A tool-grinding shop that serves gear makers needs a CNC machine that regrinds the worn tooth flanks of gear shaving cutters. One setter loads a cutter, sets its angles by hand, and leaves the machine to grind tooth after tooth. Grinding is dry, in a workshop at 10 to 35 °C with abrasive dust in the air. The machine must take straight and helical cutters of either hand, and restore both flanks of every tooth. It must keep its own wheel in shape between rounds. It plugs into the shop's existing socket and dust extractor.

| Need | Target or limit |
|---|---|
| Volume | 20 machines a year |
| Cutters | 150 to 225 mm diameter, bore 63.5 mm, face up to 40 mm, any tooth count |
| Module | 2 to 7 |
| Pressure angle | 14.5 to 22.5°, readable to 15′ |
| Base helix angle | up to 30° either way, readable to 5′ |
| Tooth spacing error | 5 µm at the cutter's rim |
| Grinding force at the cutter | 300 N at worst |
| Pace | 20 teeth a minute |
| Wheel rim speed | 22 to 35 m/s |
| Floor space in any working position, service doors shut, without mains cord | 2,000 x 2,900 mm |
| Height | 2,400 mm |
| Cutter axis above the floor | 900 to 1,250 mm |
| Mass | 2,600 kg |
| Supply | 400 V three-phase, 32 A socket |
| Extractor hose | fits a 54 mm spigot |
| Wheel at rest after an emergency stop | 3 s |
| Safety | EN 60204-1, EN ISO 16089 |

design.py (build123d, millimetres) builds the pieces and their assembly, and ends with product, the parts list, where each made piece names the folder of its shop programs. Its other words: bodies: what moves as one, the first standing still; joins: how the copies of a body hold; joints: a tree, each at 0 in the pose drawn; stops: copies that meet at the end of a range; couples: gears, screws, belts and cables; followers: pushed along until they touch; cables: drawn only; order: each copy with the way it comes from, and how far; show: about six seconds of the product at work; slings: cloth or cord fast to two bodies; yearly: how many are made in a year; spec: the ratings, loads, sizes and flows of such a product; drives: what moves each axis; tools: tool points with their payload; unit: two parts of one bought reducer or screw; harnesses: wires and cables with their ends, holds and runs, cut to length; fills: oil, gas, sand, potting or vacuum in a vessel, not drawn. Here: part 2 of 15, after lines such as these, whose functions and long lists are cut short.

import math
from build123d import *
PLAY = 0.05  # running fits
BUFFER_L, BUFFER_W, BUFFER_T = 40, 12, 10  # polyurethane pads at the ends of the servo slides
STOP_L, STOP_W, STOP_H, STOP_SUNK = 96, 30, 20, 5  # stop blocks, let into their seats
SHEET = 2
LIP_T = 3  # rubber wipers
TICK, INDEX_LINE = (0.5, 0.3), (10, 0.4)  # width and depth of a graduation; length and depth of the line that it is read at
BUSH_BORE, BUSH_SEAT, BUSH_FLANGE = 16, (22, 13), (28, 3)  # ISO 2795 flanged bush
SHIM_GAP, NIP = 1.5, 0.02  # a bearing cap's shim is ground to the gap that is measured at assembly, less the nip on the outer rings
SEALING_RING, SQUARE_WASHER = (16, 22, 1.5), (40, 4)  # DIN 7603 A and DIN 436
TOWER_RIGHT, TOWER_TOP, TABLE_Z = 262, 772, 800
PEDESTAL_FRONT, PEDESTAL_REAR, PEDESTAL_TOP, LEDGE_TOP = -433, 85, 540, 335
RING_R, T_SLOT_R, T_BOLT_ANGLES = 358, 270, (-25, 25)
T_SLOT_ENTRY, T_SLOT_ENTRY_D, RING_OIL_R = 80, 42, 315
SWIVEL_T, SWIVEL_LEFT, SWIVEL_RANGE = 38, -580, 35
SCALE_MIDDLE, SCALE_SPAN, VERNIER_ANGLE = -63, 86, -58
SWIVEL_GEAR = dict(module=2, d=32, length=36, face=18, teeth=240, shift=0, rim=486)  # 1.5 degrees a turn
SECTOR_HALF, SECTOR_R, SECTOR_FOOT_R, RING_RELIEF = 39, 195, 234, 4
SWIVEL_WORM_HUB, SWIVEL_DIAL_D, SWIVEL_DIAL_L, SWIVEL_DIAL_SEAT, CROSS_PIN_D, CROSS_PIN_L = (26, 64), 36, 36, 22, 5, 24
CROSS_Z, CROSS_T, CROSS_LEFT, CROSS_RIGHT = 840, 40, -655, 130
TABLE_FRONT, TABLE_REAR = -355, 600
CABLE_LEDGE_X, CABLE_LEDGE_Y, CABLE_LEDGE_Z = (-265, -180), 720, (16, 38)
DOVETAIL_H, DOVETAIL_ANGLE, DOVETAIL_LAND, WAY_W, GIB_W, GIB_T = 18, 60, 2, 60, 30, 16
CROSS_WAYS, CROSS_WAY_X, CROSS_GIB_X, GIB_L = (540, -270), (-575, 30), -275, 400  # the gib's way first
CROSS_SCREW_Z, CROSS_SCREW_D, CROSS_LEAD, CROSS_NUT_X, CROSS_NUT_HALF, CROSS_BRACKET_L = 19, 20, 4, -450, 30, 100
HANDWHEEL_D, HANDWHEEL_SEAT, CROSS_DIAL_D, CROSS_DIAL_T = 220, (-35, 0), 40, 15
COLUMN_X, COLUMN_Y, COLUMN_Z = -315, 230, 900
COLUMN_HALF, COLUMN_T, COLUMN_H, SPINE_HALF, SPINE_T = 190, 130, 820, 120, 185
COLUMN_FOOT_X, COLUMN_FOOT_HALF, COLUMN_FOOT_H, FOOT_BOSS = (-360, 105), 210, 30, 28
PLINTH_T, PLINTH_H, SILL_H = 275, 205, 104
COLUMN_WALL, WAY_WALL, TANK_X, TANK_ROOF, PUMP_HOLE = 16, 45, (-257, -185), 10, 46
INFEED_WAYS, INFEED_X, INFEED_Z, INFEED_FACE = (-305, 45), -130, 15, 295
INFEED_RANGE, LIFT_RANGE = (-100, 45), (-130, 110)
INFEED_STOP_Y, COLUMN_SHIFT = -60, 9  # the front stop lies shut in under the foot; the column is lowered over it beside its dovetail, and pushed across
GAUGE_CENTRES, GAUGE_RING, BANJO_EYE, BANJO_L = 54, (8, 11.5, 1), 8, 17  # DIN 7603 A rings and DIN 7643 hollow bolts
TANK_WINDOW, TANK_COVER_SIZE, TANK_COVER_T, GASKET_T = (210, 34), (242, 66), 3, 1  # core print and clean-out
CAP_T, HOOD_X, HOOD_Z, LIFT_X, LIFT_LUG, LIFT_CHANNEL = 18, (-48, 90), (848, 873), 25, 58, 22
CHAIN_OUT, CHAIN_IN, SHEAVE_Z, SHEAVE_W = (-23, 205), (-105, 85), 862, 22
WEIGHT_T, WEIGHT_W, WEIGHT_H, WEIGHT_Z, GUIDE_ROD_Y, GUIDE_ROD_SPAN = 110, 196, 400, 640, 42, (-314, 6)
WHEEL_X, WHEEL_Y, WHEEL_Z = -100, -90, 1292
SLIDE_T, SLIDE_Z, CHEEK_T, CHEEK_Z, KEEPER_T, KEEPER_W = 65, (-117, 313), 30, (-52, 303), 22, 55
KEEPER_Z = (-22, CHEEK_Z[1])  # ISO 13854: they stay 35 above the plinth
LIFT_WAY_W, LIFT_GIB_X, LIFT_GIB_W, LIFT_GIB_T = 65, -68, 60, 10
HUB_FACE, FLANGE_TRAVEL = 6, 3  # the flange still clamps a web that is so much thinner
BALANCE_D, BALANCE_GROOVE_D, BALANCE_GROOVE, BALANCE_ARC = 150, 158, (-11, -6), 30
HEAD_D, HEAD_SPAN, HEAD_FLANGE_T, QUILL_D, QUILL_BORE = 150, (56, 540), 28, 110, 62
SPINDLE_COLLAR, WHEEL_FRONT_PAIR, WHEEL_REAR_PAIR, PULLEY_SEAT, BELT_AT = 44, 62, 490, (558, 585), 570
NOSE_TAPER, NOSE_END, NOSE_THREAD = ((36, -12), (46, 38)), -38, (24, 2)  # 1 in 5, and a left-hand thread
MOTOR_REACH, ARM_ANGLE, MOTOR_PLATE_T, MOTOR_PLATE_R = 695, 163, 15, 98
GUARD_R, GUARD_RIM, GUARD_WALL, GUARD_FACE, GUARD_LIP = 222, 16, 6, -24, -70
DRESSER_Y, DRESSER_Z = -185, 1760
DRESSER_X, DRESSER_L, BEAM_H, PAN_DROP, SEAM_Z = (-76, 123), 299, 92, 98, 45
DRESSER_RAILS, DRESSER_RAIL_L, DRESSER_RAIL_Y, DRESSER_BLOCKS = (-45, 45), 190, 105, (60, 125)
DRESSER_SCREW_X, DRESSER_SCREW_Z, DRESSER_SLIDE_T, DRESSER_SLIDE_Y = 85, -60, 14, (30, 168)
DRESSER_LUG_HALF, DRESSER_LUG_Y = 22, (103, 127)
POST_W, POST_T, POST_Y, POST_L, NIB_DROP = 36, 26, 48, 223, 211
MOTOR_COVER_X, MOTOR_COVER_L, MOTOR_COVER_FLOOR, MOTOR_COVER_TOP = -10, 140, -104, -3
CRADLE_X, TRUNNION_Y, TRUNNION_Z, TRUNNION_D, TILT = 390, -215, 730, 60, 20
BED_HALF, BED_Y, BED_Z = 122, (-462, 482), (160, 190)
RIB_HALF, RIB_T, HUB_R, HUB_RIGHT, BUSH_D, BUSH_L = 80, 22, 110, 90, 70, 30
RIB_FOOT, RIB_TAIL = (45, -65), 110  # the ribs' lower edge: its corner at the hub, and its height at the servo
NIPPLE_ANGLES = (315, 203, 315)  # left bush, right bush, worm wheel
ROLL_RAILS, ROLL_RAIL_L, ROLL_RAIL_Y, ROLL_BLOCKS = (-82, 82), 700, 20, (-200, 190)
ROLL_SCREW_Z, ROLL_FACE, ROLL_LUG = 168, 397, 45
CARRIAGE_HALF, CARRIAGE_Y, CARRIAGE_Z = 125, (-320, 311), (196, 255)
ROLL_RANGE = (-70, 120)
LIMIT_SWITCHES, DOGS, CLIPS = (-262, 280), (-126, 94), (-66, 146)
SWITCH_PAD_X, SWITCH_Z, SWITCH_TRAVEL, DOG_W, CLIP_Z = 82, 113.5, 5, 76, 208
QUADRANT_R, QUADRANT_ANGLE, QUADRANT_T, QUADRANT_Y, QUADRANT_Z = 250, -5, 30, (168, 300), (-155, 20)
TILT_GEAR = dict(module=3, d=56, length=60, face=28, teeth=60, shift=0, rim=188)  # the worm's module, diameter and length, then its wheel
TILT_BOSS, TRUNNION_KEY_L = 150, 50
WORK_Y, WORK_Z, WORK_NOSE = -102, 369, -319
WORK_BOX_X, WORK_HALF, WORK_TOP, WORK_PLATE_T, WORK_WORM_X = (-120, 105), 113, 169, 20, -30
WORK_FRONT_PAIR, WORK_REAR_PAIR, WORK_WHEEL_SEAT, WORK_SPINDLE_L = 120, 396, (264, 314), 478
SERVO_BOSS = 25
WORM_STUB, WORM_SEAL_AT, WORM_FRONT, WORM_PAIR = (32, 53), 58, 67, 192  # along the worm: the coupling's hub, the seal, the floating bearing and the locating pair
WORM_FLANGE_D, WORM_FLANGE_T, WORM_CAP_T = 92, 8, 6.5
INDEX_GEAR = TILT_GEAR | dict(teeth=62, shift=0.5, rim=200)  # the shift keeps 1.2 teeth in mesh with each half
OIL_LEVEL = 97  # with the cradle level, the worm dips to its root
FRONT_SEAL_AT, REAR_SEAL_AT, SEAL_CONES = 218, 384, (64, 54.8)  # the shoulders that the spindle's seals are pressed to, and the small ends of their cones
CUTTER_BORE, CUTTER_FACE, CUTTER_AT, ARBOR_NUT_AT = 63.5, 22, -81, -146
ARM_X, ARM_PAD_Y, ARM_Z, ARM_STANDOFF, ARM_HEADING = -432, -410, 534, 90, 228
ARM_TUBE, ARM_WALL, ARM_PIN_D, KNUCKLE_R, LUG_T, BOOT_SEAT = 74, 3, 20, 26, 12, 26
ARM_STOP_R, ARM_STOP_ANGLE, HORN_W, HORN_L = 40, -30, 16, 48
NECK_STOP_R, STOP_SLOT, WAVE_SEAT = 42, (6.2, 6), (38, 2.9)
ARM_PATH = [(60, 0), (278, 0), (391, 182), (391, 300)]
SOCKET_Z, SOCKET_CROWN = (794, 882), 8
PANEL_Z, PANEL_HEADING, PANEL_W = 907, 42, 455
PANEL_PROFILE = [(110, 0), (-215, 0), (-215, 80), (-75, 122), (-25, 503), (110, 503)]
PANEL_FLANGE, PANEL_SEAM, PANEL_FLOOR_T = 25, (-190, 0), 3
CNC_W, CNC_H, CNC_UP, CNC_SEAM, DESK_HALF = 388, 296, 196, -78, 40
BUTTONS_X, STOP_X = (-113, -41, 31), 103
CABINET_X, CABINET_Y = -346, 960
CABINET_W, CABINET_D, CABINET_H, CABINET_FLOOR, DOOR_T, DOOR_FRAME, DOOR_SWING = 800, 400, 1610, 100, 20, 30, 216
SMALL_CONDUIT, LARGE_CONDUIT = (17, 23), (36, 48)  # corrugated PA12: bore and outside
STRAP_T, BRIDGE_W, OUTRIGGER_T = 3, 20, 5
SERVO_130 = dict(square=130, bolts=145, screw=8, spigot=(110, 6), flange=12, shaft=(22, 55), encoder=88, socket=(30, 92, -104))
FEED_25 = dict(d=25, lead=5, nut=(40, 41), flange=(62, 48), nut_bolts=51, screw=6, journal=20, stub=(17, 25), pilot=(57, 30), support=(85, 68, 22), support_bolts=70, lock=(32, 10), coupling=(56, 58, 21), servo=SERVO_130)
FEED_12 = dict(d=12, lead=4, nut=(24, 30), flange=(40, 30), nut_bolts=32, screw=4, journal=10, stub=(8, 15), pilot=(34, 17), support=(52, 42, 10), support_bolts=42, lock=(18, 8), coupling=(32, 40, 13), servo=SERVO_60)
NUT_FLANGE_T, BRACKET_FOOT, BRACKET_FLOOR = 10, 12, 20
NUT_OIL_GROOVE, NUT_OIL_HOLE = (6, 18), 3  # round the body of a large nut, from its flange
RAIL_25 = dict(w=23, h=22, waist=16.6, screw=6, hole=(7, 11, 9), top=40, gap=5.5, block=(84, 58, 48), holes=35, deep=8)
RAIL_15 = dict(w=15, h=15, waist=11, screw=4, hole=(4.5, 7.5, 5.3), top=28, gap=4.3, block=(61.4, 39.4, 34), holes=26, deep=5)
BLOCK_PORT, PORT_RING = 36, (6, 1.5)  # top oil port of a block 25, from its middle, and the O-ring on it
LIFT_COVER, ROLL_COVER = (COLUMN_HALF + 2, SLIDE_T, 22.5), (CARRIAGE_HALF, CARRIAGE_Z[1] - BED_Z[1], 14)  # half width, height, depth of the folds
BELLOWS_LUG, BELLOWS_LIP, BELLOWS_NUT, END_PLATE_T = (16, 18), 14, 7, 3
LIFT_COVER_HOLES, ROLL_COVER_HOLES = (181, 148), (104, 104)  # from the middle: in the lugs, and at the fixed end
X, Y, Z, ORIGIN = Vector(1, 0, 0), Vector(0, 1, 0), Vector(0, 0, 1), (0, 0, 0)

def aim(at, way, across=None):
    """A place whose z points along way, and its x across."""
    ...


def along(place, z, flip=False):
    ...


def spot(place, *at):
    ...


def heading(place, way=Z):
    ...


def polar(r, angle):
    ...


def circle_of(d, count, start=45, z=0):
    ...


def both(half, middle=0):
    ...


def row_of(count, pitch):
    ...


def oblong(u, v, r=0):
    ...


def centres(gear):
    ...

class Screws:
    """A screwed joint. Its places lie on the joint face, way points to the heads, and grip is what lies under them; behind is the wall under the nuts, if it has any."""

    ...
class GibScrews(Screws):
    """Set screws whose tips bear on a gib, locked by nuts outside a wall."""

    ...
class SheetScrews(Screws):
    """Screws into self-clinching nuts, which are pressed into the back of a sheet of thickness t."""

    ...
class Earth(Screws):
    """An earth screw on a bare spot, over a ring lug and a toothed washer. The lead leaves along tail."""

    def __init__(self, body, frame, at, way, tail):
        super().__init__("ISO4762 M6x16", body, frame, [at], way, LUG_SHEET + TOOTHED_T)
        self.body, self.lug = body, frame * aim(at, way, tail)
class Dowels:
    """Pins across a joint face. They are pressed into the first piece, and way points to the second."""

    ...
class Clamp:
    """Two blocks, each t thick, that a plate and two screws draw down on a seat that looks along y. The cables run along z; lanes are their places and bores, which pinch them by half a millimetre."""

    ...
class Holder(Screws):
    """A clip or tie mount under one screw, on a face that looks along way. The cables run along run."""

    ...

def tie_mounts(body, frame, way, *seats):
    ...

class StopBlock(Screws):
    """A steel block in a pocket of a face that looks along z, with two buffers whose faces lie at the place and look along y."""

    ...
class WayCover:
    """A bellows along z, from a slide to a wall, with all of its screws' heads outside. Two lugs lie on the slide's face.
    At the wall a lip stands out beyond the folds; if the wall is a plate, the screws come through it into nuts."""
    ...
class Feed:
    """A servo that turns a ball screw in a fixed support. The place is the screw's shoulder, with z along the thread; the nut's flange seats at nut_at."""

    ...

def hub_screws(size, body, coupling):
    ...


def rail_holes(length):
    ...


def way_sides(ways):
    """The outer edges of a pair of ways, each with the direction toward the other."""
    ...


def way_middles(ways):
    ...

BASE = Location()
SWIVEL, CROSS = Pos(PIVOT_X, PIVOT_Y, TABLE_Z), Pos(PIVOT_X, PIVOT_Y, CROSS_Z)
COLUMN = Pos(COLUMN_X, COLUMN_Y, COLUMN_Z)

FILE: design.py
SCALE, VERNIER = SWIVEL * Pos(0, 0, -14) * Rot(0, 0, SCALE_MIDDLE), SWIVEL * Pos(0, 0, 13) * Rot(0, 0, VERNIER_ANGLE)
SCALE_SCREWS = [Screws("ISO7380 M4x10", "base", SCALE * Rot(0, 0, a), [(RING_R, 0, -4)], X, SHEET) for a in (-41, -14, 14, 41)]
VERNIER_SCREWS = [Screws("ISO7380 M4x10", "swivel", VERNIER * Rot(0, 0, a), [(RING_R, 0, 5)], X, SHEET) for a in both(2.5)]
T_BOLTS = [SWIVEL * Rot(0, 0, a) * Pos(T_SLOT_R, 0, 0) for a in T_BOLT_ANGLES]
T_NUT_Z, T_NUT_SEAT = 20, 42
T_NUTS = [Screws.count("ISO4032 M16", "swivel", along(bolt, T_NUT_Z)) for bolt in T_BOLTS]
SECTOR, SWIVEL_WORM = along(SWIVEL, SWIVEL_T / 2) * Rot(0, 0, 90), SWIVEL * aim((0, centres(SWIVEL_GEAR), SWIVEL_T / 2), X, -Y)
SECTOR_SOLE, SECTOR_BOLTS_R = -SWIVEL_T / 2 - RING_RELIEF, (SECTOR_R + SECTOR_FOOT_R) / 2
SECTOR_SCREWS = Screws("ISO4762 M10x40", "base", SECTOR, [(*polar(SECTOR_BOLTS_R, a), SECTOR_SOLE) for a in (-30, 0, 30)], Z, 21)
SECTOR_DOWELS = Dowels("Base-1", "base", SECTOR, [(*polar(SECTOR_BOLTS_R, a), SECTOR_SOLE) for a in both(15)], Z)
WORM_WINDOW_HALF = SWIVEL_WORM_HUB[1] / 2 + BUSH_FLANGE[1]
SWIVEL_BUSHES = [along(SWIVEL_WORM, z, flip) for z, flip in ((SWIVEL_LEFT, True), (-WORM_WINDOW_HALF, False), (WORM_WINDOW_HALF, True))]
SWIVEL_DIAL = along(SWIVEL_WORM, SWIVEL_LEFT - BUSH_FLANGE[1] - 0.5)
CROSS_PIN_PLACES = [place * aim((0, 0, z), -Y) for place, z in ((SWIVEL_WORM, -26), (SWIVEL_DIAL, -16))]
CROSS_PINS = [Screws.count(f"ISO2338 {CROSS_PIN_D}x{CROSS_PIN_L}", "swivel worm", along(pin, -CROSS_PIN_L / 2)) for pin in CROSS_PIN_PLACES]
CROSS_WAY_Z, INFEED_WAY_Z = TABLE_Z + SWIVEL_T + DOVETAIL_H - CROSS_Z, COLUMN_Z - CROSS_Z
GIBS = [CROSS * Pos(CROSS_GIB_X, CROSS_WAYS[0], CROSS_WAY_Z) * Rot(0, 0, 180), COLUMN * Pos(INFEED_WAYS[0], 0, 0) * Rot(0, 0, -90)]
GIB_SCREWS = [Screws("ISO4762 M8x30", body, gib, [(x, -GIB_W / 2, 0) for x in (-150, 0, 150)], Z, 15) for body, gib in zip(("cross slide", "column"), GIBS)]
GIB_SETTERS = [GibScrews("ISO4026 M8x40", body, gib, [(x, -GIB_W, -GIB_T / 2) for x in (-175, 0, 175)], -Y, wall - GIB_W)
               for body, gib, wall in zip(("cross slide", "column"), GIBS, (TABLE_REAR - CROSS_WAYS[0], INFEED_WAYS[0] - COLUMN_FOOT_X[0]))]
CROSS_BRACKET, CROSS_NUT = SWIVEL * Pos(SWIVEL_LEFT, 0, CROSS_SCREW_Z), SWIVEL * Pos(CROSS_NUT_X, 0, CROSS_SCREW_Z)
CROSS_AXIS = CROSS_BRACKET * aim((-CROSS_BRACKET_L, 0, 0), X)
CROSS_BUSHES = [along(CROSS_AXIS, CROSS_DIAL_T + BUSH_FLANGE[1], True), along(CROSS_AXIS, CROSS_BRACKET_L)]
CROSS_BRACKET_SCREWS = Screws("ISO4762 M10x40", "swivel", CROSS_BRACKET, [(0, y, 0) for y in both(48)], -X, 22)
CROSS_NUT_SCREWS = Screws("ISO4762 M8x35", "cross slide", CROSS, [(CROSS_NUT_X, y, 0) for y in both(20)], Z, 20)
HANDWHEEL_NUT = Screws.count("ISO4032 M12", "cross screw", along(CROSS_AXIS, HANDWHEEL_SEAT[0], True))
RING_OILERS = [SWIVEL * Pos(*polar(RING_OIL_R, a), SWIVEL_T) for a in both(12)]
RIM_OILER = SWIVEL * Rot(0, 0, -96) * aim((RING_R, 0, 12), X)
SWIVEL_BLANK = Screws("ISO7380 M6x12", "swivel", SWIVEL, [(-304, TABLE_FRONT + 5, 15)], -Y, 0)  # keeps grit out of the thread for a dial gauge's stop
CROSS_OILERS = [CROSS * Pos(x, y, CROSS_T) for x, y in (*[(-112, y) for y in way_middles(CROSS_WAYS)], (CROSS_NUT_X, 0))]
APRON_SCREW = Screws("ISO7380 M6x12", "cross slide", CROSS, [(33, TABLE_FRONT, 20)], -Y, 0)  # keeps grit out of the thread for a dial gauge's holder
CABLE_CLAMP = Clamp("cross slide", CROSS * aim((CABLE_LEDGE_X[0] + 28, CABLE_LEDGE_Y, CABLE_LEDGE_Z[1]), -Y), 28, 14, [(0, 17)], "ISO4762 M6x40")
CROSS_EARTH, COLUMN_EARTH = Earth("cross slide", CROSS, (CABLE_LEDGE_X[1] - 14, CABLE_LEDGE_Y - 10, CABLE_LEDGE_Z[1]), Z, Y), Earth("column", COLUMN, (-SPINE_T, 40, 680), -X, -Z)

# Column
INFEED = Feed("infeed", FEED_25, COLUMN * aim((INFEED_X, INFEED_FACE - BRACKET_FOOT, INFEED_Z), -Y), 270, 103, "cross slide", "column", 180)
LIFT = Feed("lift", FEED_25, COLUMN * aim((LIFT_X, 0, HOOD_Z[1] - BRACKET_FOOT), -Z, Y), 450, 261, "column", "wheel slide", 180)
WIPER = COLUMN * aim((INFEED_X, -COLUMN_FOOT_HALF, 0), -Y)
WIPER_T = 10
LIFT_NUT_Z = spot(LIFT.nut).Z - COLUMN_Z
INFEED_STOP = StopBlock("cross slide", COLUMN * Pos(INFEED_X, INFEED_STOP_Y, CROSS_Z + CROSS_T - COLUMN_Z))
LIFT_STOP = StopBlock("column", COLUMN * aim((-LIFT_CHANNEL, 0, LIFT_NUT_Z + LIFT_RANGE[1]), X, -Y))
INFEED_BUFFERS = [COLUMN * aim((x, COLUMN_FOOT_HALF + INFEED_RANGE[1], 3), -Y, Z) for x in both(48, INFEED_X)]
LIFT_BUFFERS = [COLUMN * aim((STOP_H - BUFFER_W / 2 - LIFT_CHANNEL, y, LIFT_NUT_Z - LIFT_LUG + LIFT_RANGE[0]), Z, Y) for y in both(BUFFER_L / 2 + 0.5)]
WIPER_SCREWS = Screws("ISO4762 M5x25", "column", WIPER, [(x, 5, 0) for x in both(55)], Z, LIP_T + WIPER_T)
DOVETAIL_ENDS = [(COLUMN * aim((edge, end * COLUMN_FOOT_HALF, 0), -inward * Y, inward * X), -end * inward) for end in (-1, 1) for edge, inward in way_sides(INFEED_WAYS)]
DOVETAIL_WIPERS, WIPER_PLATES = ([along(place, out * z) for place, out in DOVETAIL_ENDS] for z in (LIP_T / 2, LIP_T + SHEET / 2))
DOVETAIL_WIPER_SCREWS = [Screws("ISO7380 M4x12", "column", place, [(x, 11, 0) for x in (-5, 48)], out * Z, LIP_T + SHEET) for place, out in DOVETAIL_ENDS]
SCREW_COVER = COLUMN * Pos(INFEED_X, COLUMN_HALF, INFEED_Z)
SCREW_COVER_SCREWS = Screws("ISO7380 M5x10", "column", SCREW_COVER, [(x, 0, 48) for x in both(84)], Y, SHEET)
CAP = along(COLUMN, COLUMN_H)
CAP_SCREWS = [Screws("ISO4762 M12x60", "column", CAP, [(-24, y, 0) for y in both(88)], Z, 40), Screws("ISO4762 M12x30", "column", CAP, [(-113, y, 0) for y in both(173)], Z, 10)]
CAP_DOWELS = Dowels("Column-1", "column", CAP, [(-18, y, 0) for y in both(125)], Z)
SHEAVE_D = math.dist(CHAIN_OUT, CHAIN_IN)
SHEAVES = [COLUMN * aim(((CHAIN_OUT[0] + CHAIN_IN[0]) / 2, side * (CHAIN_OUT[1] + CHAIN_IN[1]) / 2, SHEAVE_Z), (CHAIN_OUT[1] - CHAIN_IN[1], side * (CHAIN_IN[0] - CHAIN_OUT[0]), 0)) for side in (-1, 1)]
SHEAVE_BODIES = ("front sheave", "rear sheave")
WEIGHT = COLUMN * Pos(CHAIN_IN[0], 0, WEIGHT_Z)
ANCHOR_TURNS = [aim(ORIGIN, Z, Z.cross(heading(sheave))) for sheave in SHEAVES]  # each anchor's pin lies along its sheave's axis
WEIGHT_ANCHORS, WEIGHT_BUSHES = ([WEIGHT * Pos(0, y, 0) for y in both(half)] for half in (CHAIN_IN[1], GUIDE_ROD_Y))
GUIDE_RODS = [CAP * Pos(CHAIN_IN[0], y, 0) for y in both(GUIDE_ROD_Y)]
GUIDE_ROD_SCREWS = [Screws("ISO4762 M8x20", "column", guide, [(0, 0, GUIDE_ROD_SPAN[1])], Z, 7) for guide in GUIDE_RODS]
OIL_GAUGE = COLUMN * aim((-PLINTH_T - 12, -160, 164), -X)
GAUGE_PORTS = [OIL_GAUGE * Pos(0, y, 0) for y in both(GAUGE_CENTRES / 2)]
OIL_PUMP, OIL_FILLER = (COLUMN * Pos(sum(TANK_X) / 2, y, PLINTH_H) for y in (146, -146))
OIL_PUMP_SCREWS = Screws("ISO4762 M5x16", "column", OIL_PUMP, [(x, y, 0) for x in both(28) for y in both(20)], Z, 6)
OIL_DRAIN = COLUMN * aim((-238, COLUMN_HALF, COLUMN_FOOT_H + 12), Y)
TANK_COVER = COLUMN * aim((-PLINTH_T, 0, 165), -X)
TANK_COVER_SCREWS = Screws("ISO7380 M5x12", "column", TANK_COVER, [(x, y, 0) for x in (-112, -56, 0, 56, 112) for y in both(TANK_COVER_SIZE[1] / 2 - 8)], Z, GASKET_T + TANK_COVER_T)
FOOT_BOLT = Screws("ISO4017 M12x16", "column", COLUMN, [(COLUMN_FOOT_X[1] - 15, -140, COLUMN_FOOT_H)], Z, 0)  # keeps grit out of the thread for a dial gauge's post
COLUMN_MANIFOLD = COLUMN * aim((-185, COLUMN_HALF, 125), Y, -X)
COLUMN_ELBOWS = [COLUMN * aim((x, COLUMN_HALF, 95), Y, -X) * Rot(0, 0, turn) for x, turn in zip((INFEED_X, *way_middles(INFEED_WAYS)[::-1]), (0, -90, 0))]
COLUMN_OIL_Y = 165
WAY_PLUG, COLUMN_PLUG = (12, 1.5), COLUMN * aim((INFEED_X, COLUMN_OIL_Y, -GIB_T), -Z)  # shuts the drilling under the infeed nut
LIFT_TIES = tie_mounts("column", LIFT.bracket, X, ((SERVO_130["square"] / 2, -36, LIFT.motor_at + 45), Y))
COLUMN_TIES = [*tie_mounts("column", COLUMN, -X, ((-SPINE_T, 50, 790), Z), ((-SPINE_T, 90, 595), Z)),
               *tie_mounts("column", COLUMN, Y, ((20 - SPINE_T, SPINE_HALF, 360), Z), ((-177, COLUMN_HALF, 192), Z), ((-80, COLUMN_HALF, 114), X))]  # from the top down
SPINE_CLIP = Holder("Conduit clip", "column", COLUMN, (40 - SPINE_T, SPINE_HALF, 635), Y, -Z)
OUTRIGGER = COLUMN * Pos(130, COLUMN_HALF, 0)  # carries the large conduit clear of the tables
OUTRIGGER_SCREWS = Screws("ISO4762 M8x16", "column", OUTRIGGER, [(-62, 0, 48), (-62, 0, 72), (-140, 0, 60)], Y, OUTRIGGER_T)
OUTRIGGER_CLIP = Holder("Conduit clip", "column", OUTRIGGER, (0, 55, 85), -X, -Y)
STAY, STAY_ANGLE, STAY_L = OUTRIGGER * Pos(OUTRIGGER_T, -10, 110), -45, 150  # holds the dresser's conduit clear of the wheel head
STAY_SCREWS = Screws("ISO7380 M5x10", "column", STAY, [(0, y, 0) for y in (85, 110)], X, STRAP_T)
STAY_CLIP = Holder("Conduit clip", "column", STAY * Rot(0, 0, STAY_ANGLE), (STAY_L - 10, 0, 0), -Y, X)
CONDUIT_CLAMP = Clamp("column", OUTRIGGER * aim((0, 200, 130), Y, -Z), 43, 32, [(0, LARGE_CONDUIT[1] - 0.5)], "ISO4762 M6x75")

# Wheel slide and head
SLIDE, HEAD = Pos(COLUMN_X, COLUMN_Y, WHEEL_Z), Pos(WHEEL_X, WHEEL_Y, WHEEL_Z)
SLIDE_HALF = COLUMN_HALF + CHEEK_T
SLIDE_ANCHORS = [SLIDE * Pos(CHAIN_OUT[0], y, CHEEK_Z[1]) for y in both(CHAIN_OUT[1])]
SLIDE_ANCHOR_NUTS, WEIGHT_ANCHOR_NUTS = ([Screws.count("ISO4032 M12", body, seat) for seat in seats] for body, seats in (("wheel slide", SLIDE_ANCHORS), ("counterweight", WEIGHT_ANCHORS)))
KEEPERS = [SLIDE * aim((-COLUMN_T - PLAY, side * (SLIDE_HALF - CHEEK_T / 2), sum(KEEPER_Z) / 2), -X, -side * Y) for side in (-1, 1)]
KEEPER_SCREWS = [Screws("ISO4762 M10x30", "wheel slide", keeper, [(0, y, 0) for y in (-135, -45, 45, 135)], Z, 11) for keeper in KEEPERS]
BRIDGE = SLIDE * Pos(-COLUMN_T - PLAY - KEEPER_T, 0, sum(KEEPER_Z) / 2)  # carries the leads of lamp and guard switch round the column's spine
BRIDGE_PATH = [(0, 2 - SLIDE_HALF), (0, -186), (-75, -100), (-75, 185), (0, 185), (0, SLIDE_HALF - 2)]
BRIDGE_SCREWS = [Screws("ISO7380 M4x10", "wheel slide", keeper, [(0, 0, KEEPER_T)], Z, STRAP_T) for keeper in KEEPERS]
SLIDE_TIES = tie_mounts("wheel slide", SLIDE, -Y, ((30, -SLIDE_HALF, 115), (1, 0, 1)), ((-85, 6 - SLIDE_HALF, 55), X))
LIFT_GIB = SLIDE * aim((LIFT_GIB_X, COLUMN_HALF + PLAY, sum(CHEEK_Z) / 2), Y)
LIFT_SETTERS = GibScrews("ISO4026 M8x30", "wheel slide", LIFT_GIB, [(0, y, LIFT_GIB_T - 2) for y in (-160, 0, 160)], Z, CHEEK_T - PLAY - LIFT_GIB_T + 2)
CHEEK_OILERS = [SLIDE * aim((LIFT_GIB_X, side * SLIDE_HALF, 265), side * Y) for side in (-1, 1)]
KEEPER_OILERS = [keeper * Pos(KEEPER_W / 2, y, KEEPER_T) for keeper in KEEPERS for y in both(90)]
CHEEK_TOPS = [(SLIDE * aim((-COLUMN_T, side * COLUMN_HALF, CHEEK_Z[1]), side * Z), side) for side in (-1, 1)]
LIFT_WIPERS, LIFT_WIPER_PLATES = ([along(place, out * z) for place, out in CHEEK_TOPS] for z in (LIP_T / 2, LIP_T + SHEET / 2))
LIFT_WIPER_SCREWS = [Screws("ISO7380 M4x12", "wheel slide", place, [(x, 21, 0) for x in (10, 84)], out * Z, LIP_T + SHEET) for place, out in CHEEK_TOPS]
UPPER_BELLOWS = WayCover(SLIDE * aim((0, 0, SLIDE_Z[1]), Z, -Y), LIFT_COVER, LIFT_COVER_HOLES, COLUMN_Z + HOOD_Z[0] - WHEEL_Z - SLIDE_Z[1], 7, "wheel slide", "column")
LOWER_BELLOWS = WayCover(SLIDE * aim((0, 0, SLIDE_Z[0]), -Z, Y), LIFT_COVER, LIFT_COVER_HOLES, WHEEL_Z + SLIDE_Z[0] - COLUMN_Z - SILL_H, 8, "wheel slide", "column")
LAMP = SLIDE * aim((-67, 6 - SLIDE_HALF, 150), -Y)
LAMP_TILT = Rot(0, 0, -19)
LAMP_SOCKET, PUMP_SOCKET = LAMP * LAMP_TILT * aim((-15, -33, 16), -Y), along(OIL_PUMP, 94)  # M12
LAMP_SCREWS = Screws("ISO4762 M5x16", "wheel slide", LAMP * LAMP_TILT, [(x, 12, 0) for x in both(32)], Z, 6)
MANIFOLD = SLIDE * aim((SLIDE_T, 25, 272), X)
MANIFOLD_SCREWS, COLUMN_MANIFOLD_SCREWS = (Screws("ISO4762 M5x25", body, place, [(x, 0, 0) for x in both(32)], Z, 16) for body, place in (("wheel slide", MANIFOLD), ("column", COLUMN_MANIFOLD)))
OUTLETS, OUTLET_Y, ELBOW_Y, TUBE_Z = (-14, 0, 14), 29, 20, 8
MANIFOLD_INLET = aim((60, 0, TUBE_Z), X)
LIFT_WAY_Y = COLUMN_HALF - LIFT_WAY_W / 2
SLIDE_ELBOWS = [SLIDE * aim((SLIDE_T, y, z), X) * Rot(0, 0, turn) for y, z, turn in ((0, 199, 90), (-LIFT_WAY_Y, 272, 0), (LIFT_WAY_Y, 272, 0))]
HEAD_FACE = COLUMN_X + SLIDE_T - WHEEL_X
HEAD_SCREWS = Screws("ISO4762 M12x50", "wheel slide", SLIDE, [(SLIDE_T, y, z) for y in both(150) for z in (-97, 100, 170)], X, HEAD_FLANGE_T - 2)
HEAD_DOWELS = Dowels("Wheel slide-1", "wheel slide", SLIDE, [(SLIDE_T, -150, 135), (SLIDE_T, 150, -62)], X)
WHEEL_AXIS = HEAD * aim(ORIGIN, Y)
BELT_LINE = WHEEL_AXIS * Rot(0, 0, -ARM_ANGLE)
MOTOR_PLATE, BELT_GUARD = along(BELT_LINE, HEAD_SPAN[1]), along(BELT_LINE, HEAD_SPAN[1] + MOTOR_PLATE_T)
WHEEL_MOTOR = MOTOR_PLATE * Pos(MOTOR_REACH, 0, 0) * Rot(0, 0, ARM_ANGLE)
MOTOR_PULLEY, WHEEL_PULLEY = along(WHEEL_MOTOR, BELT_AT - HEAD_SPAN[1]), along(WHEEL_AXIS, BELT_AT)
QUILL, QUILL_END = along(WHEEL_AXIS, HEAD_SPAN[0]), along(WHEEL_AXIS, HEAD_SPAN[1])
QUILL_SHIM = along(QUILL, 0, True)
QUILL_SCREWS = Screws("ISO4026 M12x20", "wheel slide", HEAD, [(0, y, QUILL_D / 2 - 2) for y in (140, 456)], Z, 20)
FRONT_CAP_SCREWS = Screws("ISO4762 M5x16", "wheel slide", QUILL, circle_of(95, 4), -Z, 6)
REAR_CAP_SCREWS = Screws("ISO4762 M5x16", "wheel slide", QUILL_END, circle_of(90, 4), Z, 6)
MOTOR_PLATE_SCREWS = [Screws("ISO4762 M8x20", "wheel slide", MOTOR_PLATE, circle_of(132, 4), Z, 6),
                      Screws("ISO4762 M10x25", "wheel slide", SLIDE, [(x, SLIDE_HALF, z) for x, z in ((-115, 45), (-115, 150), (30, 5), (30, 110))], Y, 6)]
WHEEL_MOTOR_SCREWS = Screws("ISO4762 M6x25", "wheel slide", WHEEL_MOTOR, circle_of(100, 4), Z, MOTOR_PLATE_T)  # IEC 80 B14
MOTOR_EARTH = Earth("wheel slide", BASE, spot(MOTOR_PLATE, MOTOR_REACH - 185, -45, 0), -Y, Z - X)
MOTOR_CLIP = Holder("Conduit clip", "wheel slide", WHEEL_MOTOR, (117, -48, 0), -Z, -Y)
TERMINAL_BOX, BOX_HALF, BOX_WALL, BOX_DEEP, BOX_LID_T = WHEEL_MOTOR * aim((0, 116, -85), Y), 49, 4, 36, 8  # from the lid's seat
MOTOR_GLAND, MOTOR_STUDS = TERMINAL_BOX * aim((BOX_HALF, 12, -BOX_DEEP / 2), X), {pin: (-30, y, 12 - BOX_DEEP) for pin, y in zip(("U1", "V1", "W1", "PE"), row_of(4, 17))}
BOX_LID_SCREWS = Screws("ISO4762 M4x12", "wheel slide", TERMINAL_BOX, [(x, y, 0) for x in both(BOX_HALF - 9) for y in both(BOX_HALF - 9)], Z, BOX_LID_T / 2)
MOTOR_PULLEY_SCREW = Screws("ISO4762 M6x16", "wheel motor", WHEEL_MOTOR, [(0, 0, 40)], Z, 6)
BELT_GUARD_SCREWS = Screws("ISO4762 M5x16", "wheel slide", BELT_GUARD, [(x, y, 0) for x in (0, MOTOR_REACH / 2, MOTOR_REACH) for y in both(MOTOR_PLATE_R - 7)], Z, 6)
GUARD_SCREWS = Screws("ISO4762 M6x16", "wheel slide", QUILL, circle_of(132, 4), -Z, GUARD_WALL)
GUARD_FRONT = HEAD * aim((0, GUARD_FACE, 0), -Y)
COVER_SCREWS = Screws("ISO4762 M6x20", "wheel slide", GUARD_FRONT, [(*polar(GUARD_R - GUARD_RIM / 2, a), 0) for a in (-15, 45, 136, 190)], Z, GUARD_WALL)
GUARD_SWITCH, GUARD_SWITCH_THREAD = GUARD_FRONT * Pos(*polar(GUARD_R - GUARD_RIM / 2, 116), 0), (-54, -35)
FLANGE_SCREWS = Screws("ISO4762 M8x25", "wheel spindle", WHEEL_AXIS, circle_of(96, 6, 0, HUB_FACE), -Z, HUB_FACE - BALANCE_GROOVE[1])
BALANCE_WEIGHTS = [WHEEL_AXIS * Rot(0, 0, a) for a in (30, 150, 270)]
BALANCE_SCREWS = [Screws("ISO4026 M6x10", "wheel spindle", weight, [(BALANCE_D / 2 - 6.5, 0, BALANCE_GROOVE[1])], -Z, 10) for weight in BALANCE_WEIGHTS]
WHEEL_NUT = along(WHEEL_AXIS, NOSE_TAPER[0][1] - 2, True)

# Dresser
DRESSER = Pos(WHEEL_X, DRESSER_Y, DRESSER_Z)

BEAM_SEAT = COLUMN_Z + HOOD_Z[1] - DRESSER_Z
BEAM_ARM_X, BEAM_ARM_Y = (-215, -125), (225, 335)
BEAM_SCREWS = Screws("ISO4762 M12x50", "column", DRESSER, [(x, y, BEAM_SEAT) for x in (-195, -145) for y in (245, 315)], Z, 30)
BEAM_DOWELS = Dowels("Column cap-1", "column", DRESSER, [(-200, 270, BEAM_SEAT), (-140, 290, BEAM_SEAT)], Z)
DRESSER_RAIL_PLACES = [DRESSER * aim((x, DRESSER_RAIL_Y, 0), -Z, Y) for x in DRESSER_RAILS]
DRESSER_BLOCK_PLACES = [DRESSER * aim((x, y, 0), -Z, Y) for x in DRESSER_RAILS for y in DRESSER_BLOCKS]
DRESSER_RAIL_SCREWS = Screws("ISO4762 M4x20", "column", DRESSER, [(x, DRESSER_RAIL_Y + y, 0) for x in DRESSER_RAILS for y in rail_holes(DRESSER_RAIL_L)], -Z, RAIL_15["h"] - RAIL_15["hole"][2])
DRESSER_BLOCK_SCREWS = Screws("ISO4762 M4x12", "dresser", DRESSER, [(u, v, -RAIL_15["top"]) for x in DRESSER_RAILS for y in DRESSER_BLOCKS for u in both(RAIL_15["holes"] / 2, x) for v in both(RAIL_15["holes"] / 2, y)], -Z, 8)
DRESS = Feed("dresser", FEED_12, DRESSER * aim((DRESSER_SCREW_X, 199, DRESSER_SCREW_Z), -Y), 110, 59, "column", "dresser")
POST = DRESSER * Pos(0, POST_Y, -RAIL_15["top"] - DRESSER_SLIDE_T)
DRESSER_BUFFERS = [DRESSER * aim((0, y + out * BUFFER_T, -RAIL_15["top"] - DRESSER_SLIDE_T / 2), out * Y) for y, out in zip(DRESSER_LUG_Y, (-1, 1))]
POST_SCREWS = Screws("ISO4762 M8x30", "dresser", POST, [(x, 0, 0) for x in both(9)], Z, DRESSER_SLIDE_T)
SHIELD, NIB = DRESSER * Pos(0, POST_Y, -PAN_DROP - 1), POST * aim((0, 0, -NIB_DROP), Y)
NIB_SCREW = Screws("ISO4026 M6x12", "dresser", NIB, [(5, 0, 0)], X, 12)
PAN_SCREWS = [Screws("ISO7380 M5x10", "column", DRESSER, places, way, SHEET) for way, places in (
    (-Y, [(x, SHEET, 15) for x in (-32, 79)]), (X, [(DRESSER_X[1] - SHEET, y, 15) for y in (32, 137, 242)]), (-X, [(DRESSER_X[0] + SHEET, y, 15) for y in (32, 137)]))]
LID_SCREWS = [Screws("ISO4762 M8x12", "column", DRESSER, places, way, SHEET) for way, places in (
    (-Y, [(-52, SHEET, 68)]), (X, [(DRESSER_X[1] - SHEET, y, 68) for y in (16, 212)]))]
MOTOR_COVER_SCREWS = Screws("ISO7380 M5x10", "column", DRESSER, [(20, y, MOTOR_COVER_TOP - SHEET) for y in (325, 375)], Z, SHEET)
DRESSER_GLAND = DRESSER * aim((98, DRESSER_L + MOTOR_COVER_L - 24, MOTOR_COVER_FLOOR), -Z)
PLUG_HATCH, PLUG_HATCH_HALF = DRESSER * Pos(80, 375, MOTOR_COVER_TOP), (32, 42)  # over the servo's plugs
PLUG_HATCH_SCREWS = SheetScrews("Dresser motor cover-1", "column", PLUG_HATCH, [(0, y, 0) for y in both(PLUG_HATCH_HALF[1] + 8)], Z, SHEET)

# Cradle
BRACKET = Pos(CRADLE_X, TRUNNION_Y, TRUNNION_Z)
CRADLE = BRACKET * Rot(-TILT, 0, 0)
TRUNNION, DRUM = BRACKET * aim(ORIGIN, X), CRADLE * aim(ORIGIN, X)
TRUNNION_SPAN, TRUNNION_KEYS, DRUM_END, BRACKET_FACE = (-190, 128), (-160, 0), TOWER_RIGHT - CRADLE_X + 0.1, 136
TILT_CENTRES, WORK_CENTRES = centres(TILT_GEAR), centres(INDEX_GEAR)
SWIVEL_TEETH, TILT_TEETH, WORK_TEETH = (gear["teeth"] for gear in (SWIVEL_GEAR, TILT_GEAR, INDEX_GEAR))
TILT_WORM = CRADLE * aim((0, 0, -TILT_CENTRES), Y, Z)
TILT_DIAL = TILT_WORM * Rot(0, 0, -TILT * TILT_TEETH)
BRACKET_SCREWS = Screws("ISO4762 M12x40", "base", BRACKET, [(108, y, PEDESTAL_TOP - TRUNNION_Z) for y in both(84)], Z, 19)
DRUM_SCREWS = Screws("ISO4762 M6x25", "cradle", DRUM, circle_of(203, 6, 0, -RIB_HALF), -Z, 13)
SLEEVE_SCREW = Screws("ISO4026 M8x16", "cradle", TILT_WORM, [(0, 24, -120)], Y, 16)  # its tip stands in a hole of the sleeve and takes the worm's thrust
DIAL_SCREW = Screws("ISO4026 M6x12", "tilt worm", TILT_DIAL, [(0, 12.5, -TILT_BOSS - 9)], Y, 12)
QUADRANT_FACE = TOWER_RIGHT + QUADRANT_T - CRADLE_X
QUADRANT, TILT_BOLT = along(TRUNNION, QUADRANT_FACE), along(DRUM, QUADRANT_FACE) * Rot(0, 0, QUADRANT_ANGLE) * Pos(QUADRANT_R, 0, 0)  # they clamp the cradle to the base
QUADRANT_SCREWS = Screws("ISO4762 M12x35", "base", QUADRANT, [(x, y, -QUADRANT_T) for x in (QUADRANT_Y[0] + 16, QUADRANT_Y[1] - 16) for y in (QUADRANT_Z[0] + 16, QUADRANT_Z[1] - 16)], Z, 17)
TILT_NUT = Screws.count("ISO4032 M16", "cradle", along(TILT_BOLT, T_NUT_Z))
TILT_MARK = oblong((TRUNNION_Y - HUB_R - INDEX_LINE[0], TRUNNION_Y - HUB_R), both(0.5, TRUNNION_Z), 0.5)
DRAIN, FLUSH_PORT = CRADLE * aim((0, HUB_R + 6, -55), -Z), CRADLE * aim((0, -258, 68), -Y)  # the drain lies under the trough's lowest point
TROUGH_PLUGS = [Screws("ISO4017 M16x20", "cradle", port, [ORIGIN], Z, SEALING_RING[2]) for port in (DRAIN, FLUSH_PORT)]
ROLL_RAIL_PLACES = [CRADLE * aim((x, ROLL_RAIL_Y, BED_Z[1]), Z, Y) for x in ROLL_RAILS]
ROLL_BLOCK_PLACES = [CRADLE * aim((x, y, BED_Z[1]), Z, Y) for x in ROLL_RAILS for y in ROLL_BLOCKS]
CARRIAGE_SEAT = BED_Z[1] + RAIL_25["top"]
ROLL_RAIL_SCREWS = Screws("ISO4762 M6x25", "cradle", CRADLE, [(x, ROLL_RAIL_Y + y, BED_Z[1]) for x in ROLL_RAILS for y in rail_holes(ROLL_RAIL_L)], Z, RAIL_25["h"] - RAIL_25["hole"][2])
ROLL_BLOCK_SCREWS = Screws("ISO4762 M6x25", "carriage", CRADLE, [(u, v, CARRIAGE_SEAT) for x in ROLL_RAILS for y in ROLL_BLOCKS for u in both(RAIL_25["holes"] / 2, x) for v in both(RAIL_25["holes"] / 2, y)], Z, 18)
ROLL = Feed("roll", FEED_25, CRADLE * aim((0, ROLL_FACE - BRACKET_FOOT, ROLL_SCREW_Z), -Y), 340, 210, "cradle", "carriage", 180, 90)
ROLL_NUT_Y, ROLL_BUFFER_X = spot(CRADLE.inverse() * ROLL.nut).Y, 38
ROLL_ENDS = ((ROLL_NUT_Y - ROLL_LUG + ROLL_RANGE[0], -1), (ROLL_NUT_Y + ROLL_RANGE[1], 1))
ROLL_BUFFERS = [CRADLE * aim((x, y, ROLL_SCREW_Z), -out * Y, Z) for y, out in ROLL_ENDS for x in both(ROLL_BUFFER_X)]
BLOCK_PORTS = [(x, y + math.copysign(BLOCK_PORT, y)) for x in ROLL_RAILS for y in ROLL_BLOCKS]
CARRIAGE_OILERS = [CRADLE * Pos(x, y, CARRIAGE_Z[1]) for x, y in (*BLOCK_PORTS, (0, ROLL_NUT_Y - sum(NUT_OIL_GROOVE) / 2))]  # over the blocks' ports and the nut's groove
FRONT_PLATE, REAR_PLATE = CRADLE * aim((0, BED_Y[0], BED_Z[1]), -Y), CRADLE * aim((0, BED_Y[1], BED_Z[1]), Y, -X)
END_PLATE_SCREWS = [Screws("ISO7380 M6x12", "cradle", plate, [(x, -15, 0) for x in both(112)], Z, END_PLATE_T) for plate in (FRONT_PLATE, REAR_PLATE)]
FRONT_BELLOWS, REAR_BELLOWS = (WayCover(along(plate, -length), ROLL_COVER, ROLL_COVER_HOLES, length, folds, "carriage", "cradle", END_PLATE_T)
                               for plate, length, folds in ((FRONT_PLATE, CARRIAGE_Y[0] - BED_Y[0], 12), (REAR_PLATE, BED_Y[1] - CARRIAGE_Y[1], 11)))
SWITCH_PLACES = [CRADLE * aim((SWITCH_PAD_X, y, SWITCH_Z), X, side * Z) for y, side in zip(LIMIT_SWITCHES, (-1, 1))]
SWITCH_SCREWS = [Screws("ISO4762 M4x30", "cradle", switch, [(x, 0, 0) for x in both(10)], Z, 22) for switch in SWITCH_PLACES]
DOG_PLACES, CLIP_PLACES = ([CRADLE * aim((CARRIAGE_HALF, y, CLIP_Z), X) for y in row] for row in (DOGS, CLIPS))
DOG_SCREWS = [Screws("ISO7380 M5x10", "carriage", dog, [(x, 8, 0) for x in both(25)], Z, 3) for dog in DOG_PLACES]
CLIP_SCREWS = [Screws("ISO7380 M5x10", "carriage", clip, [(0, 25, 0)], Z, SHEET) for clip in CLIP_PLACES]
CARRIAGE_BLANK = Screws("ISO7380 M6x12", "carriage", CRADLE, [(CARRIAGE_HALF, 33, 238)], X, 0)  # keeps grit out of a spare thread
JUNCTION = CRADLE * aim((-RIB_HALF, -340, 133), -X)
JUNCTION_SOCKETS = [JUNCTION * aim((51, -20, 12), X), *[JUNCTION * aim((-51, y, 28), -X) for y in (8, -20)]]  # M12: front switch, rear switch and cabinet
JUNCTION_SCREWS = Screws("ISO4762 M5x16", "cradle", JUNCTION, [(x, 12, 0) for x in both(35)], Z, 6)
BED_CLIPS = [Holder("Lead clip", "cradle", CRADLE, (x, -418, BED_Z[0]), -Z, -X) for x in both(45)[::-1]]
RIB_CLIPS = [*[Holder("Twin lead clip", "cradle", CRADLE, (-101, y, BED_Z[0]), -Z, -Y) for y in (-120, 70)], Holder("Twin lead clip", "cradle", CRADLE, (-RIB_HALF, 136, 30), -X, Z)]
WEB_FOOT, WEB_TAIL = Vector(0, 40, -35), Vector(0, ROLL_FACE, 118)
WEB_CLIP = Holder("Lead clip", "cradle", CRADLE, WEB_FOOT + (WEB_TAIL - WEB_FOOT) * 0.7, (WEB_TAIL - WEB_FOOT).cross(X).normalized(), WEB_TAIL - WEB_FOOT)
RIB_EDGE = Vector(0, ROLL_FACE, RIB_TAIL) - (0, *RIB_FOOT)
HINGE_CLAMP = Clamp("cradle", CRADLE * aim((RIB_HALF - RIB_T / 2, *RIB_FOOT), X, -RIB_EDGE) * Pos(-135, 0), 46, 12, [(-24, 5), (-11, 7.5), (5, 10.5), (21, 5.5)], "ISO4762 M6x35")
CRADLE_EARTH, CARRIAGE_EARTH = Earth("cradle", HINGE_CLAMP.place, (-70, -HINGE_CLAMP.t, 0), Y, -Z), Earth("carriage", CRADLE, (CARRIAGE_HALF, 58, 243), X, Y)
TRUNNION_BUSHES = [along(DRUM, z) * Rot(0, 0, a) for z, a in zip((DRUM_END, HUB_RIGHT - 0.1 - BUSH_L), NIPPLE_ANGLES)]
NIPPLES = [place * aim((HUB_R, 0, BUSH_L / 2), X) for place in (*TRUNNION_BUSHES, along(DRUM, -66) * Rot(0, 0, NIPPLE_ANGLES[2]))]

# Work head
WORK = CRADLE * Pos(0, WORK_Y, WORK_Z)
WORK_SOLE = CARRIAGE_Z[1] - WORK_Z
WORK_AXIS, WORK_WORM = WORK * aim((WORK_NOSE, 0, 0), X, Z), WORK * aim((WORK_WORM_X, -WORK_HALF, WORK_CENTRES), Y, -Z)
WORK_MOTOR, WORK_MOTOR_SHAFT, WORM_COUPLING = (along(WORK_WORM, z) * Rot(0, 0, turn) for z, turn in ((-SERVO_BOSS, -90), (-SERVO_BOSS, 180), (WORM_STUB[1], 180)))
WORM_HOUSING, WORM_CAP = (along(WORK_WORM, 2 * WORK_HALF + z) for z in (0, WORM_FLANGE_T))
WORK_CAP, WORK_PLATE = along(WORK_AXIS, WORK_FRONT_PAIR - 6), WORK * aim((WORK_BOX_X[1], 0, 0), X)
WORK_SHIM = along(WORK_CAP, 0, True)
ENCODER = along(WORK_PLATE, WORK_PLATE_T)
ENCODER_SOCKET = ENCODER * aim((0, 48, 15), Y)  # M12
CARRIAGE_CLIPS = [Holder("Lead clip", "carriage", CRADLE, *seat) for seat in (((104, 150, CARRIAGE_Z[1]), Z, -Y), ((CARRIAGE_HALF, 275, 215), X, (0, 0.35, -1)))]
WORK_HEAD_SCREWS = Screws("ISO4762 M12x40", "carriage", WORK, [(x, y, WORK_SOLE) for x in (-40, 40) for y in both(WORK_HALF + 17)], Z, 20)
WORK_BLANKS = Screws("ISO7380 M5x10", "carriage", WORK, [(43, -WORK_HALF, z) for z in (50, 70, 155)], -Y, 0)  # they keep grit out of spare threads
WORK_DOWELS = Dowels("Carriage-1", "carriage", WORK, [(0, y, WORK_SOLE) for y in both(WORK_HALF + 17)], Z)
WORK_SEALS = [along(WORK_AXIS, FRONT_SEAL_AT), along(WORK_AXIS, REAR_SEAL_AT, True), along(WORK_WORM, WORM_SEAL_AT)]
WORK_DRAIN, SIGHT_GLASS = (WORK * aim((x, WORK_HALF, z), Y) for x, z in ((-76, -86), (45, OIL_LEVEL)))
WORK_CAP_SCREWS = Screws("ISO4762 M8x25", "carriage", WORK_CAP, circle_of(146, 6, 0), -Z, 11)
WORK_PLATE_SCREWS = Screws("ISO4762 M10x25", "carriage", WORK_PLATE, [(x, y, 0) for x in both(92) for y in (-90, 75, 130)], Z, 9)
WORM_CAP_SCREWS = Screws("ISO4762 M5x25", "carriage", WORM_HOUSING, circle_of(WORM_FLANGE_D - 12, 4), Z, WORM_FLANGE_T + SHIM_GAP + WORM_CAP_T)
WORK_MOTOR_SCREWS = Screws("ISO4762 M8x25", "carriage", WORK_MOTOR, circle_of(SERVO_130["bolts"], 4), -Z, SERVO_130["flange"])
ROTOR_SCREW = Screws("ISO4026 M4x6", "work spindle", ENCODER, [(0, 20, 29)], Y, 6)
WORM_HUB_SCREWS = hub_screws(FEED_25, "index worm", WORM_COUPLING)
KEY_PLUG = WORK * Pos(*tuple(spot(WORM_HUB_SCREWS.on(WORK)[0]))[:2], WORK_TOP)  # over the screw of the coupling's inner hub
BREATHER = WORK * Pos(50, -45, WORK_TOP)
ENCODER_SCREWS = Screws("ISO4762 M5x16", "carriage", ENCODER, circle_of(96, 4), Z, 6)
ENCODER_COVER_SCREWS = [Screws("ISO7380 M6x12", "carriage", WORK_PLATE, [(side * (WORK_HALF - 4), y, 11) for y in (22, 152)], side * X, 4) for side in (-1, 1)]
ARBOR_NUT = Screws.count("ISO4032 M30", "work spindle", along(WORK_AXIS, ARBOR_NUT_AT, True))
DRAWBAR_NUT = Screws.count("ISO4032 M20", "work spindle", along(WORK_AXIS, WORK_SPINDLE_L))

# Arm and panel
ARM_BRACKET = Pos(ARM_X, ARM_PAD_Y, ARM_Z)
ARM_PIVOT = ARM_BRACKET * Pos(0, -ARM_STANDOFF, 0)
ARM = ARM_PIVOT * Rot(0, 0, ARM_HEADING)
ARM_SCREWS = Screws("ISO4762 M10x30", "base", ARM_BRACKET, [(x, 0, z) for x in both(60) for z in both(67)], -Y, 12)
LUG_Z = ARM_TUBE / 2 + PLAY
ARM_LUGS = [along(ARM_PIVOT, z) for z in (LUG_Z, -LUG_Z - LUG_T)]
ARM_STOPS = [Screws("ISO4762 M8x16", "arm", ARM, [(*polar(ARM_STOP_R, ARM_STOP_ANGLE), side * ARM_TUBE / 2)], side * Z, 0) for side in (1, -1)]  # their heads meet the lugs' horns
SOCKET = ARM * Pos(ARM_PATH[-1][0], 0, ARM_PATH[-1][1])
SOCKET_SCREWS = Screws("ISO4026 M8x10", "arm", SOCKET, [(x, -ARM_TUBE / 2, -20) for x in both(20)], -Y, 10)
PANEL = Pos(spot(SOCKET).X, spot(SOCKET).Y, PANEL_Z) * Rot(0, 0, PANEL_HEADING)
NECK_SEAT, NECK_GROOVE, NECK_RING = SOCKET_Z[1] - PANEL_Z, -50, -35
NECK_SCREW = Screws("ISO4026 M8x35", "arm", SOCKET, [(0, -26, PANEL_Z + NECK_GROOVE - spot(SOCKET).Z)], -Y, 35)
NECK_NUT = Screws.count("ISO4032 M8", "arm", along(NECK_SCREW.seats[0], 26))
NECK_STOP = Screws("ISO4762 M6x20", "panel", PANEL, [(0, NECK_STOP_R, NECK_SEAT + 15)], Z, 0)
PANEL_GLAND = along(PANEL, PANEL_FLOOR_T)
NECK_SCREWS = Screws("ISO7380 M6x12", "panel", PANEL, circle_of(130, 4), Z, PANEL_FLOOR_T)
DESK_FOOT, FACE_FOOT, FACE_TOP = (Vector(0, *p) for p in PANEL_PROFILE[2:5])
DESK = PANEL * aim((DESK_FOOT + FACE_FOOT) / 2, X.cross(FACE_FOOT - DESK_FOOT))
CNC = PANEL * aim(FACE_FOOT, X.cross(FACE_TOP - FACE_FOOT)) * Pos(0, CNC_UP, 0)
CNC_SCREEN, CNC_DIALS = ((-135, 53), (-28, 99)), [(-25, -104), (106, -104)]
CNC_KEYS = [(-152, 35, 1, 6, 17), (119, 88, 6, 5, 17.5), (138, -4, 4, 6, 17), (80, -12, 1, 7, 17), (141, -62, 2, 1, 42), (-41, -48, 7, 1, 27), (-41, -64, 10, 1, 16), (-113, -105, 6, 3, 17.5), (36, -105, 3, 3, 17)]  # middle, columns, rows, pitch
CNC_CYCLE_KEYS = [CNC * Pos(153, y, 5) for y in (-89, -111)]
CNC_SCREWS = SheetScrews("Panel case-1", "panel", CNC, [(x, y, 0) for x in (0, *both(CNC_W / 2 - 7)) for y in (0, *both(CNC_H / 2 - 7)) if x or y], Z, 5)
BUTTON_PLACES = [DESK * Pos(x, -10, SHEET) for x in (*BUTTONS_X, STOP_X)]
DESK_SCREWS = SheetScrews("Panel case-1", "panel", DESK, [(x, y, 0) for x in both(CNC_W / 2 - 7) for y in both(DESK_HALF - 7)], Z, SHEET)
PANEL_BACK = PANEL * aim((0, PANEL_PROFILE[-1][0], PANEL_PROFILE[-1][1] / 2), Y, -X)
PANEL_BACK_SCREWS = [SheetScrews(sheet, "panel", PANEL, [(x, PANEL_PROFILE[-1][0], z) for x in (-200, 0, 200)], Y, SHEET, t)
                     for sheet, z, t in (("Panel floor-1", 15, PANEL_FLOOR_T), ("Panel case-1", PANEL_PROFILE[-1][1] - 15, SHEET))]
PANEL_VENT = PANEL * Pos(-30, 30, PANEL_PROFILE[-1][1])
PANEL_VENT_SCREWS = SheetScrews("Panel case-1", "panel", PANEL_VENT, [(x, 0, 0) for x in both(95)], Z, 5)

# Cabinet
CABINET = Pos(CABINET_X, CABINET_Y, 0)
ROOF, CABINET_PAN = along(CABINET, CABINET_H), along(CABINET, CABINET_FLOOR)
EYE_BOLTS = [ROOF * Pos(x, 75, 0) * Rot(0, 0, 30) for x in both(CABINET_W / 2 - 30)[::-1]]
EYE_WASHERS = [aim(spot(eye, 0, 0, -SHEET), -Z) for eye in EYE_BOLTS]
EYE_NUTS = [Screws.count("ISO4032 M12", "base", along(plate, SQUARE_WASHER[1])) for plate in EYE_WASHERS]
DOOR_Z = (CABINET_FLOOR - 25, CABINET_H)
DOOR = CABINET * aim((0, CABINET_D + DOOR_T, sum(DOOR_Z) / 2), -Y)
HINGES = [CABINET * Pos(-CABINET_W / 2 - 9, CABINET_D, z) for z in (350, 1350)]
HINGE_SCREWS = [Screws("ISO7380 M5x12", "base", hinge, [(9 + SHEET, -26, z) for z in both(8, -16)], -X, 4 + SHEET) for hinge in HINGES]
HINGE_PLATE = ((-38, -14), (-56, 24), 5)  # doubles the wall behind each hinge
DOOR_SEAL_W, DOOR_SEAL_H = 14, 23
DOOR_SWITCH_BACK, DOOR_SWITCH_DROP, DOOR_SWITCH_PRESSED, SWITCH_BRACKET_T = 38, 50, 3, 3  # from the door's skin and the roof
DOOR_SWITCH = ROOF * aim((337, CABINET_D + DOOR_T - SHEET - DOOR_SWITCH_BACK, -DOOR_SWITCH_DROP), -X, Z)
DOOR_SWITCH_SCREWS = Screws("ISO4762 M4x30", "base", DOOR_SWITCH, [(x, 0, 0) for x in both(10)], Z, 22)
DOOR_LOCK = along(DOOR * Pos(CABINET_W / 2 - 50, 0, 0), 0, True)
CAM_AT = -DOOR_T - SHEET
CAM_SCREW = Screws("ISO7380 M5x10", "lock", DOOR_LOCK, [(0, 0, CAM_AT - 3)], -Z, 0)
COOLER, MAIN_SWITCH = CABINET * aim((CABINET_W / 2, 212, 1257), X), CABINET * aim((CABINET_W / 2, 200, 828), X)
COOLER_SCREWS = Screws("ISO7380 M6x12", "base", COOLER, [(x, y, 0) for x in both(95) for y in both(190)], -Z, SHEET)
COOLER_SIZE, COOLER_GASKET = (110, 209, 150), (8, 4)  # half width, half height and depth; the gasket's width and fitted thickness
